**KF40 wing nut clamp**

**Background**

Vacuum technicians join pump lines, gauges, valves and chamber ports with KF40 flanges. They open these joints often, in cramped clean rooms, with the pipes already in place. They need a wing nut clamp that goes on by hand, without tools.

**Goals**

- Close and hold the joint with 1 N·m from the fingers. Squeezing the O-ring home takes about 1.1 kN; with an overpressure ring the joint must also hold 5.2 bar gauge.
- Take 2 N·m from a strong hand without any piece yielding.
- Go on from the side. Nothing need come off to open it, and one hand can offer it up open without it folding back.

**Constraints**

- Joint to ISO 2861, KF40: flanges 55 mm across, rims 3.0 mm thick, backs sloping at 15°. They seat 3.9 mm apart; with the O-ring unsqueezed the joint is 11.3 mm wide over the rims. O-ring 42 mm bore, 5.33 mm cord. Largest tube 44.5 mm, overpressure ring 57.2 mm.
- Fitted, within 110 × 85 mm across the tube. Along the tube, the ring within 18 mm and the nut within 32 mm, to clear neighbouring fittings.
- Mass up to 100 g, since it hangs on light gauge lines.
- Joint at -20 to 150 °C for long periods, 200 °C briefly.
- Clean room air, wiping with isopropanol; no flaking or rust.
- 50,000 a year, at a works cost of EUR 3 or less, tooling included.

---

**What the joint asks of a hand**

The clamp seals nothing itself. It presses on the 15° flange backs until the flanges land on the centring ring. The O-ring takes 1.1 kN. At 5.2 bar, pressure over the O-ring's 52.7 mm outside diameter adds 0.52 × 2180 mm² = 1.1 kN. So I need about 2.2 kN along the tube from 1 N·m.

The strength case is 2 N·m. With a 1/4-20 thread and a nut factor of 0.2, the bolt pulls 2 / (0.2 × 0.00635) = 1.58 kN.

**One nut, with the hinge as the other fastening**

| Choice | Option | Result |
|---|---|---|
| Closing | Two loose halves, a bolt each side | To press each half with 3.3 kN, each bolt carries 1.66 kN. Two nuts to turn, and the clamp comes apart in the hand |
| | **Hinge one side, bolt the other** | The same press from one bolt at 1.58 kN |
| Hinge | One knuckle on each half | Pin in single shear: 1740 N / 7.9 mm² = 220 MPa |
| | Fork and tongue | Balanced, but needs two different castings |
| | **Two knuckles on each half, by turns** | One casting, turned over, serves both halves |
| Halves | Stainless steel | Nearly three times the density of aluminium; the halves alone pass 100 g |
| | Zinc die casting | Heavy, and it creeps at 150 °C |
| | **Aluminium die casting** | Light, and cast to size |

The hinge lies 36 mm from the bore's centre and the bolt 39.8 mm on the other side. The lever ratio is 75.8 / 36 = 2.1, so each half presses with 3.3 kN and the hinge carries 3.32 - 1.58 = 1.74 kN. With friction of 0.15, the squeeze along the tube is about 3.3 / tan(15° + 8.5°) = 7.6 kN at 2 N·m, and 3.8 kN at 1 N·m.

**Getting over an O-ring that isn't yet squeezed**

The seated joint is 2 × 3.0 + 3.9 = 9.9 mm over the rims, so a 9.8 mm groove grips it, but the joint starts 11.3 mm wide. At the middle of each half the flanks move straight toward the rim and wedge it. At the ends they move along the rim, so they can't wedge; a 9.8 mm groove there would jam on the flanges.

So the groove grips over the middle 120° only. Over the last 20° at each end it is 11.6 mm wide, with a ramp between. The bore of 47.6 mm clears the largest tube by 1.5 mm all round. A rib at the middle of the root, crest at 57.4 mm diameter, limits how far the ring can sit off centre and still clears the overpressure ring.

From first touch at its middle until the grooves are concentric, each half closes (11.3 - 9.8) / 2 / tan 15° = 2.8 mm. Two halves and the lever turn that into about 11.8 mm at the bolt. That sets the bolt's least length: 20.1 mm from pivot to tight nut, plus 11.8, plus 11.4 of nut thread makes 43.3 mm. At 46.5 mm long, with a 0.9 mm chamfer, the bolt has full thread to 45.6 mm. The ends of the grip touch earlier, at about 2.8 / sin 30° = 5.6 mm; there the nut holds by only part of its thread, under light load.

With the grooves concentric, the lugs still stand 3 mm apart, so the pull reaches the flanges and isn't lost between the lugs.

**Four knuckles in 16 mm**

The knuckles are 3.8 and 3.5 mm thick at the pin, with 0.5 mm between them. About half the load, 870 N, crosses the pin at its worst plane, or 110 MPa in shear. Bending governs: I estimate 450 MPa, so the pin is hardened stainless.

All knuckles have the same 3.2 mm hole. The pin's grooved end, 3.29 mm, grips in the top one, and its 3.17 mm shank is a close running fit in the other three. That keeps the halves alike.

The notches end in a rounded shoulder. At 167° the front half's shoulder meets the rear half and stops it. Both mouths then face the same way, and the rear half's is clear for the joint.

**A bolt that swings out with its nut on**

Each lug is a fork, open outward. In the rear one the bolt's eye turns on a spring pin; the front one takes the bolt. The pin bears on the cheeks with 1580 / (2 × 3.2 × 4.1) = 60 MPa. The front lug's pin hole stays empty, the price of one casting.

The washer, 11.9 mm across, bridges the slot, which is 6.9 mm wide at the seat. On an empty clamp three turns let it pass the lug's corner.

The thread's lead angle is atan(1.27 / (π × 5.5)) = 4.2°, below the friction angle of 8.5°, so the setting holds without a lock.

**Wings beside a round ring**

The wings span 27.6 mm, so 2 N·m takes 72 N on each edge. At the nut's bearing face the ring is only 7.7 mm from the bolt's axis, so the wings start narrow and flare as the ring curves away.

**What each process asks of the shape**

At 100,000 halves a year a die pays for itself, and the cost aim rules out milling the groove.

| Piece | No. | Material | Process | What it asks |
|---|---|---|---|---|
| Clamp half | 2 | Aluminium A380 | Die cast, pin holes made in one jig, tumbled and linished | Draw along the arc's middle radius; draft of 0.7° on the sides, 1.25° in the notches, 2° in the fork |
| Swing bolt | 1 | Stainless 304 | Cold headed, thread rolled, eye drilled, passivated | 5.45 mm shank, which is also the thread's blank |
| Wing nut | 1 | Aluminium A380 | Die cast, drilled, tapped, nickel plated | Parting through the wings; rounded rims, sloping recess walls |
| Hinge pin | 1 | Stainless 420 | Bought, 1/8 × 5/8 grooved | Reamed hole |
| Spring pin | 1 | Stainless 420 | Bought, 1/8 × 5/8 slotted | Drilled hole |
| Washer | 1 | Stainless 304 | Bought, 1/4 | Flat seat |

The groove runs out straight past the knuckles, so the core leaves without a slide. The halves stay bare, with no coating to flake where they rub the flanges. The nut is plated, thread included, because it runs on stainless.

**Order of assembly**

1. Lay the rear half in a nest and slide the second half's knuckles into its notches.
2. Press the hinge pin in flush, plain end first.
3. Put the bolt's eye in the rear fork and press the spring pin in flush.
4. Add the washer, then the wing nut.

**Check against the brief**

| Target | Verdict |
|---|---|
| Close and hold at 1 N·m | Met by calculation at nominal sizes: 3.8 kN against 2.2 kN; the lugs' gap at the worst tolerances to be worked out, pressure to be tested |
| No yielding at 2 N·m | Missed locally. The bolt's thread is at 1580 / 20.5 = 77 MPa, but the groove's lips reach an estimated 170 to 195 MPa at their edges and 215 MPa in a small spot at their roots, against A380's yield of 160 |
| Goes on from the side, nothing comes off | Met: opens to 167° and stops, nut still on the bolt |
| Fits the KF40 joint | Met: groove 9.8 mm at the rims for 9.9 mm seated, mouth 11.6 mm for 11.3 mm unsqueezed, flanks 15° |
| 110 × 85 mm fitted | Met: about 96 × 75 mm |
| Ring 18 mm, nut 32 mm along the tube | Met: 16.2 and about 28 mm |
| 100 g | Met as drawn: 84 g; the thicker lips and back have 16 g to spare |
| -20 to 150 °C, 200 °C briefly | Not shown: all metal, but at 2 N·m the lips pass A380's yield even cold, and it weakens and creeps when hot. The thicker lips must be worked out for 150 and 200 °C, then tested |
| Clean room | To be tested for particles, and the nut's plated thread for flaking; stainless, bare aluminium and nickel only, which isopropanol doesn't harm |
| EUR 3 | Not costed; needs quotes for pieces and tooling before release. Served by one die for both halves, bought pins and washer, and a headed bolt |

Weak spots, all still open:

- The spots at the lips' roots should bed in on first hard tightening. A longer lead-in would ease closing but load the lips more. The brief allows no yielding, so before release the lips must be thickened, within the 1.8 mm that the ring has to spare along the tube, and the ring's back deepened at its middle, until the lips' stresses lie below 160 MPa. The model doesn't have these changes yet: it still has the thinner lips and the shallower back.
- At the worst tolerances the lugs may just meet as the flanges land. Before release I must sum these and cut the lugs back until a gap stays.
- Nothing stops a careless hand from winding the nut right off. The bolt's end must be staked once the nut is on, and the bolt lengthened by as much; the model has neither yet.
- After loosening, a half may stick on the flanges; I estimate 45 N to free it at a friction of 0.25, still to be tried by hand.

design.py (build123d, millimetres) builds the pieces and their assembly, and ends with product, the parts list, where each made piece names the folder of its shop programs. Its other words: bodies: what moves as one, the first standing still; joins: how the copies of a body hold; joints: a tree, each at 0 in the pose drawn; after: joints that move first; holds_by: the pair that keeps a setting, or hand, or load; lifted: off the floor for this move; stops: copies that meet at the end of a range; order: each copy with the way it comes from, and how far; show: about six seconds of the product at work; comes_out: pulls right out; yearly: how many are made in a year; spec: the ratings, loads, sizes and flows of such a product.

FILE: design.py
"""KF40 wing nut clamp: two like die castings on a hinge pin, drawn shut by a swing bolt and a wing nut."""
from math import acos, atan2, cos, degrees, radians, sin, sqrt, tan

from build123d import *


# Ring
THICK = 15.9  # at the bolt's pivot
RING_R = 34.9
SIDE_DRAFT = 0.7  # the sides keep the die's draft
EDGE_R = 0.6

# Groove for two ISO 2861 KF40 flanges on their centring ring
FLANGE_R = 27.5
GROOVE_W = 9.8  # at the flanges' rim
FLANK = 15
BORE_R = 23.8
ROOT_R = 29.6
ROOT_FILLET = 2
MOUTH_W = 11.6  # at both ends of a half: it passes the joint with its O-ring unsqueezed, 11.3 wide
# From the mouth to the flanks that grip: degrees from the end, the groove's width, and the radius on the lips' edge
LEAD_IN = [(20, MOUTH_W, 0.7), (30, GROOVE_W, 1.6), (42, GROOVE_W, 0.5)]
FLARE = 4  # the groove runs out straight along the knuckles, so that the die draws
RIB_AXES = (3, 2)
RIB_CREST_R = 28.7  # clears an overpressure ring of 57.2

# Hinge: each half has an outer and an inner knuckle, which lie in the cast notches of the other
HINGE_X = 36
KNUCKLE_R = 6.8
SWEEP_W, SWEEP_FILLET = 11.5, 1  # room for the flanges' rims as the knuckles turn past them
SHOULDER_X, SHOULDER_Y, SHOULDER_R = 37, 9, 0.8  # floor of the notches; its rounded end stops the opening
KNUCKLE_Z, KNUCKLE_GAP = 4, 0.5  # where the outer and inner knuckles meet, and their play at the pin
NOTCH_DRAFT, NOTCH_FILLET = 1.25, 0.5
PIN_HOLE, PIN_COUNTERSINK = 3.2, 3.5
OPEN = 167  # degrees, until the shoulders meet

# Lug
LUG_X = -44.3
LUG_Y = 1.5  # half of the gap between the lugs when the two grooves are concentric
SEAT_Y = 12.1
TIP_DRAFT = 5
TIP_R, SEAT_FILLET = 3, 0.8
FORK_X, FORK_W = -33.8, 6.8
FORK_FILLET, FORK_DRAFT = 1, 2
PIVOT_X, PIVOT_Y = -39.8, 6.4

# Ejector marks on the joint faces
EJECTOR_X, EJECTOR_Z = 32, 5.9
EJECTOR_D, EJECTOR_DEEP = 2.6, 0.1

# Grooved hinge pin and slotted spring pin ASME B18.8.2, both 1/8 x 5/8, as fitted
PIN_L, PIN_CHAMFER = 15.9, 0.2
PIN_D = 3.17
SWELL_D, SWELL_L, SWELL_LEAD = 3.29, 3.2, 0.8  # the grooves' raised edges, and their run-out, which leads in
SPRING_PIN_D, SPRING_PIN_WALL, SPRING_PIN_SLOT = 3.23, 0.7, 0.4

# Swing bolt 1/4-20 UNC, and washer NAS620C416
BOLT_D, PITCH = 6.35, 1.27
BOLT_L = 46.5  # from the middle of the eye
BOLT_CHAMFER = 0.9
SHANK_D, PLAIN_L = 5.45, 10  # the plain shank is the blank for the rolled thread, of class 2A: 5.40 to 5.50
EYE_R, EYE_W, NECK_R = 4.5, 6.4, 1
EYE_HOLE, EYE_COUNTERSINK = 3.5, 4  # clears the spring pin when free
WASHER_D, WASHER_BORE, WASHER_T = 11.9, 6.5, 1.6

# Wing nut
HUB_D, HUB_TOP_D, HUB_H = 10.4, 8.8, 11.4
HUB_EDGE = 0.4
NUT_COUNTERSINK = 6.9
WING_SPAN, WING_GAP, WING_H, WING_T = 27.6, 9.8, 22.5, 3.8
WING_BOW_R, WING_BOW_H = 22, 19.5  # outer edge: its radius, and the height of its widest place
WING_ROOT_H = 10.2
WING_CORNER, WING_EDGE, WING_BLEND = 1.8, 1, 0.8
RECESS_RIM, RECESS_DEEP, RECESS_SLOPE, RECESS_CORNER = 1.3, 0.7, 53, 1
NUT_TURN = 5  # where the wings stand when the nut is tight

BACK = acos((RING_R - KNUCKLE_R) / HINGE_X)  # the straight back is tangent to ring and knuckle here
TIP_X = LUG_X + (SEAT_Y - LUG_Y) * tan(radians(TIP_DRAFT))
ON_END = (Align.CENTER, Align.CENTER, Align.MIN)


def nearest(sketch, *places):
    return [sketch.vertices().sort_by_distance(place)[0] for place in places]


def half_outline():
    ring_end = (RING_R * cos(BACK), RING_R * sin(BACK))
    knuckle_end = (HINGE_X + KNUCKLE_R * cos(BACK), KNUCKLE_R * sin(BACK))
    seat_end = (-sqrt(RING_R**2 - SEAT_Y**2), SEAT_Y)
    tip = (TIP_X, LUG_Y)
    with BuildSketch() as outline:
        with BuildLine():
            Polyline(seat_end, (LUG_X, SEAT_Y), tip, (BORE_R / 2, LUG_Y), (BORE_R / 2, -KNUCKLE_R), (HINGE_X, -KNUCKLE_R))
            RadiusArc((HINGE_X, -KNUCKLE_R), knuckle_end, -KNUCKLE_R)
            Line(knuckle_end, ring_end)
            RadiusArc(ring_end, seat_end, -RING_R)
        make_face()
        fillet(nearest(outline, tip), TIP_R)
        fillet(nearest(outline, seat_end, (LUG_X, SEAT_Y)), SEAT_FILLET)
    return outline.sketch


def wedge(low, high, draft, y=0):
    """A slab along the die's draw, from low to high at y, that narrows toward the back."""
    with BuildPart() as slab:
        with BuildSketch(Plane.YZ):
            near, far = ((end - y) * tan(radians(draft)) for end in (-RING_R, 2 * RING_R))
            Polygon((-RING_R, low + near), (2 * RING_R, low + far), (2 * RING_R, high - far), (-RING_R, high - near), align=None)
        extrude(amount=2 * RING_R, both=True)
    return slab.part


def side_z(y):
    return THICK / 2 + (PIVOT_Y - y) * tan(radians(SIDE_DRAFT))


def half_blank():
    with BuildPart() as blank:
        extrude(half_outline(), THICK, both=True)
        add(wedge(-THICK / 2, THICK / 2, SIDE_DRAFT, PIVOT_Y), mode=Mode.INTERSECT)
        fillet(blank.edges().filter_by(lambda edge: abs(edge.center().Z) > THICK / 4), EDGE_R)
    return blank.part


def flank_z(width, r):
    return width / 2 + (FLANGE_R - r) * tan(radians(FLANK))


def groove_section(angle, width, lip_r):
    """Bore and groove, so wide at the flanges' rim, on the radius at that angle."""
    lip, root, inside = flank_z(width, BORE_R), flank_z(width, ROOT_R), BORE_R / 2
    with BuildSketch(Plane.XZ.rotated((0, 0, angle))) as groove:
        Polygon((inside, -THICK), (BORE_R, -THICK), (BORE_R, -lip), (ROOT_R, -root),
                (ROOT_R, root), (BORE_R, lip), (BORE_R, THICK), (inside, THICK), align=None)
        fillet(nearest(groove, (ROOT_R, root), (ROOT_R, -root)), ROOT_FILLET)
        fillet(nearest(groove, (BORE_R, lip), (BORE_R, -lip)), lip_r)
    return groove.sketch


def notches():
    """The room for the other half's knuckles: one open at the side, one between this half's two."""
    with BuildSketch() as floor:
        Polygon((BORE_R / 2, -THICK), (2 * HINGE_X, -THICK), (2 * HINGE_X, THICK), (SHOULDER_X + 1, THICK),
                (SHOULDER_X, SHOULDER_Y), (BORE_R / 2, SHOULDER_Y), align=None)
        fillet(nearest(floor, (SHOULDER_X, SHOULDER_Y)), SHOULDER_R)
    cores = []
    for low, high in ((-2.5 * THICK, -KNUCKLE_Z), (0, KNUCKLE_Z)):
        with BuildPart() as core:
            extrude(floor.sketch, 3 * THICK, both=True)
            add(wedge(low - KNUCKLE_GAP / 2, high + KNUCKLE_GAP / 2, NOTCH_DRAFT), mode=Mode.INTERSECT)
            fillet(core.edges().filter_by(Axis.X).filter_by_position(Axis.Y, 0, SHOULDER_Y + 0.1), NOTCH_FILLET)
        cores.append(core.part)
    return cores


def half_casting():
    with BuildPart() as half:
        add(half_blank())

        # Bore and groove
        (mouth_end, *mouth), _, (grip_start, *grip) = LEAD_IN
        Hole(BORE_R - 1)
        revolve(groove_section(grip_start, *grip), Axis.Z, 180 - 2 * grip_start, mode=Mode.SUBTRACT)
        for start, end in zip(LEAD_IN, LEAD_IN[1:]):
            middle = [(a + b) / 2 for a, b in zip(start, end)]
            ramp = loft([groove_section(*row) for row in (start, middle, end)], mode=Mode.SUBTRACT)
            mirror(ramp, Plane.YZ, mode=Mode.SUBTRACT)
        revolve(groove_section(180 - mouth_end, *mouth), Axis.Z, mouth_end, mode=Mode.SUBTRACT)
        revolve(groove_section(FLARE, *mouth), Axis.Z, mouth_end - FLARE, mode=Mode.SUBTRACT)
        extrude(groove_section(FLARE, *mouth), 2 * KNUCKLE_R, mode=Mode.SUBTRACT)

        # The knuckles are round about the pin where they pass the rims; only the thin lip stays square
        with BuildSketch(Plane.XZ) as rims:
            corners = [(r, flank_z(SWEEP_W, r)) for r in (HINGE_X - KNUCKLE_R, BORE_R - 3)]
            Polygon(*corners, *((r, -z) for r, z in reversed(corners)), align=None)
            fillet(rims.vertices().group_by(Axis.X)[-1], SWEEP_FILLET)
        revolve(axis=Axis((HINGE_X, 0, 0), (0, 0, 1)), revolution_arc=90, mode=Mode.SUBTRACT)
        add(notches(), mode=Mode.SUBTRACT)

        # Centring rib
        with BuildSketch():
            with Locations((0, RIB_CREST_R + RIB_AXES[1])):
                Ellipse(*RIB_AXES)
        extrude(amount=flank_z(GROOVE_W, BORE_R), both=True)

        # Fork for the bolt
        with BuildSketch(Plane.XZ.offset(-SEAT_Y - SEAT_FILLET)):
            with Locations((FORK_X, 0)):
                RectangleRounded(THICK, FORK_W, FORK_FILLET, align=(Align.MAX, Align.CENTER))
        extrude(amount=SEAT_Y, taper=-FORK_DRAFT, mode=Mode.SUBTRACT)

        # Ejector marks
        with Locations((-EJECTOR_X, LUG_Y, EJECTOR_Z), (-EJECTOR_X, LUG_Y, -EJECTOR_Z), (EJECTOR_X, -KNUCKLE_R, EJECTOR_Z)):
            Cylinder(EJECTOR_D / 2, 2 * EJECTOR_DEEP, rotation=(90, 0, 0), mode=Mode.SUBTRACT)
    return half.part


def make_clamp_half():
    with BuildPart() as half:
        add(half_casting())

        # Pin holes, countersunk on the side where the pins enter; the one in the front half's lug stays empty
        with Locations((HINGE_X, 0, side_z(0)), (PIVOT_X, PIVOT_Y, side_z(PIVOT_Y))):
            CounterSinkHole(PIN_HOLE / 2, PIN_COUNTERSINK / 2, counter_sink_angle=90)
    return half.part


def make_hinge_pin():
    """Its grooved quarter grips in the rear half's outer knuckle; the shank is a close running fit in the other three."""
    shank, swell, end = PIN_D / 2, SWELL_D / 2, PIN_L / 2
    with BuildPart() as pin:
        with BuildSketch(Plane.XZ) as section:
            Polygon((0, -end), (shank, -end), (shank, end - SWELL_L - SWELL_LEAD),
                    (swell, end - SWELL_L), (swell, end), (0, end), align=None)
            chamfer(nearest(section, (shank, -end), (swell, end)), PIN_CHAMFER)
        revolve(axis=Axis.Z)
    return pin.part


def make_spring_pin():
    with BuildPart() as pin:
        Cylinder(SPRING_PIN_D / 2, PIN_L)
        chamfer(pin.edges().filter_by(GeomType.CIRCLE), PIN_CHAMFER)
        Hole(SPRING_PIN_D / 2 - SPRING_PIN_WALL)
        with Locations((0, SPRING_PIN_D / 2)):
            Box(SPRING_PIN_SLOT, SPRING_PIN_D, PIN_L, mode=Mode.SUBTRACT)
    return pin.part


def bolt_section():
    """Half of the bolt's section as it is headed: a ball on a plain shank."""
    with BuildSketch() as section:
        Circle(EYE_R)
        Rectangle(SHANK_D, BOLT_L, align=(Align.CENTER, Align.MIN))
        split(bisect_by=Plane.YZ)
        fillet(nearest(section, (SHANK_D / 2, EYE_R)), NECK_R)
        chamfer(nearest(section, (SHANK_D / 2, BOLT_L)), BOLT_CHAMFER - (BOLT_D - SHANK_D) / 2)
    return section.sketch


def make_swing_bolt():
    with BuildPart() as bolt:
        with BuildSketch(Plane.XZ):
            add(bolt_section())
        revolve(axis=Axis.Z)

        # Thread
        with Locations((0, 0, PLAIN_L)):
            Cylinder(BOLT_D / 2, BOLT_L - PLAIN_L, align=ON_END)
        chamfer(bolt.edges().sort_by(Axis.Z)[-1], BOLT_CHAMFER)

        # Flats and hole of the eye
        Box(2 * BOLT_L, EYE_W, 3 * BOLT_L, mode=Mode.INTERSECT)
        with Locations(Plane.XZ.offset(-EYE_W / 2).reverse()):
            CounterSinkHole(EYE_HOLE / 2, EYE_COUNTERSINK / 2, counter_sink_angle=90)
    return bolt.part


def make_washer():
    with BuildPart() as washer:
        Cylinder(WASHER_D / 2, WASHER_T, align=ON_END)
        Hole(WASHER_BORE / 2)
    return washer.part


def wing_outline(rim=0):
    """One wing as far as the axis, or with a rim the recess in it."""
    with BuildSketch() as wing:
        with Locations((WING_SPAN / 2 - WING_BOW_R, WING_BOW_H)):
            Circle(WING_BOW_R - rim)
        with Locations((WING_GAP / 2 + rim if rim else 0, WING_H - rim)):
            Rectangle(WING_SPAN, WING_H, align=(Align.MIN, Align.MAX), mode=Mode.INTERSECT)
    return wing.sketch


def nut_body():
    """The wing nut without its hole."""
    with BuildPart() as nut:
        # Wings
        with BuildSketch(Plane.XZ) as wings:
            add(wing_outline())
            with Locations((0, WING_ROOT_H)):
                Rectangle(WING_GAP, WING_H, align=(Align.CENTER, Align.MIN), mode=Mode.SUBTRACT)
            Rectangle(HUB_D / 2, 2 * WING_H, mode=Mode.SUBTRACT)
            fillet(wings.vertices().group_by(Axis.Y)[-1], WING_CORNER)
            fillet(nearest(wings, (WING_GAP / 2, WING_ROOT_H)), HUB_EDGE)
            mirror(about=Plane.YZ)
        extrude(amount=WING_T / 2, both=True)
        fillet(nut.edges().filter_by(Plane.XZ).filter_by(lambda edge: abs(edge.center().X) > HUB_D / 3), WING_EDGE)

        # Hub
        with BuildSketch(Plane.YZ) as hub:
            Polygon((0, 0), (HUB_D / 2, 0), (HUB_TOP_D / 2, HUB_H), (0, HUB_H), align=None)
            fillet(nearest(hub, (HUB_D / 2, 0), (HUB_TOP_D / 2, HUB_H)), HUB_EDGE)
        revolve(axis=Axis.Z)
        fillet(nut.edges(Select.NEW), WING_BLEND)

        # A recess in each side of each wing
        with BuildSketch(Plane.XZ.offset(WING_T / 2)) as recess:
            add(wing_outline(RECESS_RIM))
            fillet(recess.vertices(), RECESS_CORNER)
        dish = extrude(amount=-RECESS_DEEP, taper=RECESS_SLOPE, mode=Mode.PRIVATE)
        with PolarLocations(0, 2):
            add([dish, dish.mirror(Plane.XZ)], mode=Mode.SUBTRACT)
    return nut.part


def make_wing_nut():
    with BuildPart() as nut:
        add(nut_body())
        with Locations(Rot(180, 0, 0)):
            CounterSinkHole(BOLT_D / 2, NUT_COUNTERSINK / 2, counter_sink_angle=90)
    return nut.part


# Empty, the front half shuts past its place on the flanges, until the lugs meet
SHUT = 2 * degrees(atan2(LUG_Y, HINGE_X - TIP_X - TIP_R * tan(radians(45 - TIP_DRAFT / 2))))
MID = side_z(EDGE_R - KNUCKLE_R)  # it lies on the end of an outer knuckle, its thickest place
REAR = Pos(0, 0, MID)
FRONT = REAR * Pos(HINGE_X, 0) * Rot(0, 0, -SHUT) * Pos(-HINGE_X, 0) * Rot(180, 0, 0)
BOLT = REAR * Pos(PIVOT_X, PIVOT_Y) * Rot(0, 0, -SHUT) * Rot(90, 0, 0)
GRIP = SEAT_Y - (FRONT.inverse() * BOLT).position.Y  # from the pivot to the washer's seat
LOOSE = 3 * 360  # on the empty clamp, enough for the washer to pass the corner of the lug
SWING = (-7.7, 200)  # with the nut so loosened, the washer meets the shut front half, and the rear half

if __name__ == "__main__":
    half = make_clamp_half()
    assembly = Compound(children=[
        REAR * half,  # Clamp half-1
        FRONT * half,  # Clamp half-2
        REAR * Pos(HINGE_X, 0) * make_hinge_pin(),  # Hinge pin-1
        BOLT * make_swing_bolt(),  # Swing bolt-1
        REAR * Pos(PIVOT_X, PIVOT_Y) * make_spring_pin(),  # Spring pin-1
        BOLT * Pos(0, 0, GRIP) * make_washer(),  # Washer-1
        BOLT * Pos(0, 0, GRIP + WASHER_T) * Rot(0, 0, -NUT_TURN) * make_wing_nut(),  # Wing nut-1
    ])

product = {
    "name": "KF40 wing nut clamp",
    "yearly": 50000,
    "pieces": {
        "Clamp half": {"folder": "clamp_half", "material": "aluminium A380", "finish": "aluminium"},
        "Hinge pin": {"bought": "grooved pin 1/8 x 5/8, quarter-length grooves, hardened",
                      "material": "stainless steel 420", "finish": "stainless steel", "grams": 1},
        "Swing bolt": {"folder": "swing_bolt", "material": "stainless steel 304", "finish": "stainless steel",
                       "threads": [{"male": True, "d": BOLT_D, "pitch": PITCH, "from": [0, 0, PLAIN_L], "to": [0, 0, BOLT_L]}]},
        "Wing nut": {"folder": "wing_nut", "material": "aluminium A380", "finish": "nickel",
                     "threads": [{"male": False, "d": BOLT_D, "pitch": PITCH, "from": [0, 0, 0], "to": [0, 0, HUB_H]}]},
        "Spring pin": {"bought": "slotted spring pin ASME B18.8.2 1/8 x 5/8",
                       "material": "stainless steel 420", "finish": "stainless steel", "grams": 0.6},
        "Washer": {"bought": "flat washer 1/4 NAS620C416", "material": "stainless steel 304", "finish": "stainless steel", "grams": 1},
    },
    "bodies": {
        "rear": ["Clamp half-1", "Hinge pin-1", "Spring pin-1"],
        "front": ["Clamp half-2"],
        "bolt": ["Swing bolt-1"],
        "nut": ["Wing nut-1", "Washer-1"],  # the washer is loose on the bolt and doesn't turn with the nut
    },
    "joins": [
        ["Hinge pin-1", "Clamp half-1", "press"],
        ["Spring pin-1", "Clamp half-1", "press"],  # it holds by its own spring, from 3.4 across when free
    ],
    "joints": [
        {"name": "swing", "type": "hinge", "on": "rear", "moves": "bolt", "at": BOLT.position, "axis": [0, 0, -1],
         "range": SWING, "after": {"nut": LOOSE}, "holds_by": "hand"},  # free when loose; the tight nut clamps it
        {"name": "nut", "type": "screw", "on": "bolt", "moves": "nut", "at": BOLT.position, "axis": BOLT.z_axis.direction,
         "pitch": PITCH, "range": [0, 360 * (BOLT_L - GRIP - WASHER_T) / PITCH], "comes_out": True, "lifted": True},
        # Free once the bolt is out of its slot; on flanges the nut draws it shut, a turn a degree, to near 3
        {"name": "open", "type": "hinge", "on": "rear", "moves": "front", "at": [HINGE_X, 0, MID], "axis": [0, 0, 1],
         "range": [0, OPEN], "after": {"nut": LOOSE, "swing": 90}, "holds_by": "hand"},
    ],
    "stops": [
        {"joint": "open", "at": 0, "between": ["Clamp half-2", "Clamp half-1"]},
        {"joint": "open", "at": OPEN, "between": ["Clamp half-2", "Clamp half-1"]},
        {"joint": "nut", "at": 0, "between": ["Washer-1", "Clamp half-2"]},
        {"joint": "swing", "at": SWING[0], "between": ["Washer-1", "Clamp half-2"]},
        {"joint": "swing", "at": SWING[1], "between": ["Washer-1", "Clamp half-1"]},
    ],
    "order": [
        {"put": ["Clamp half-1"]},
        {"put": ["Clamp half-2"], "from": [0, -1, 0], "travel": 30},
        # Both pins are pressed flush behind a pilot, in a nest whose fixed blades bear the knuckle and the cheek
        {"put": ["Hinge pin-1"], "from": [0, 0, 1], "travel": 20},
        {"put": ["Swing bolt-1"], "from": [-1, 0, 0], "travel": 20},
        {"put": ["Spring pin-1"], "from": [0, 0, 1], "travel": 20},
        {"put": ["Washer-1"], "from": BOLT.z_axis.direction, "travel": 40},
        {"put": ["Wing nut-1"], "from": BOLT.z_axis.direction, "travel": 40},
    ],
    "show": [
        {"move": {"nut": LOOSE}, "seconds": 1.2},
        {"move": {"swing": 90}, "seconds": 0.7},
        {"move": {"open": 120}, "seconds": 1.2},
        {"move": {"open": 0}, "seconds": 1.2},
        {"move": {"swing": 0}, "seconds": 0.7},
        {"move": {"nut": 0}, "seconds": 1.2},
    ],
    "spec": {
        "mates": [["Clamp half-1", "KF40 clamp", [0, 0, MID], [0, 0, 1]]],
        "size": [None, None, THICK], "grams": 84,
        # Ratings of the joint with an FKM ring: 150 C for long, 200 briefly; the pressure with an overpressure ring
        "mbar": 1e-8, "bar": 5.2, "bake_c": 150, "range_c": [-20, 200],
        "loads": [{"joint": "nut", "newton_metres": 2}],
    },
}
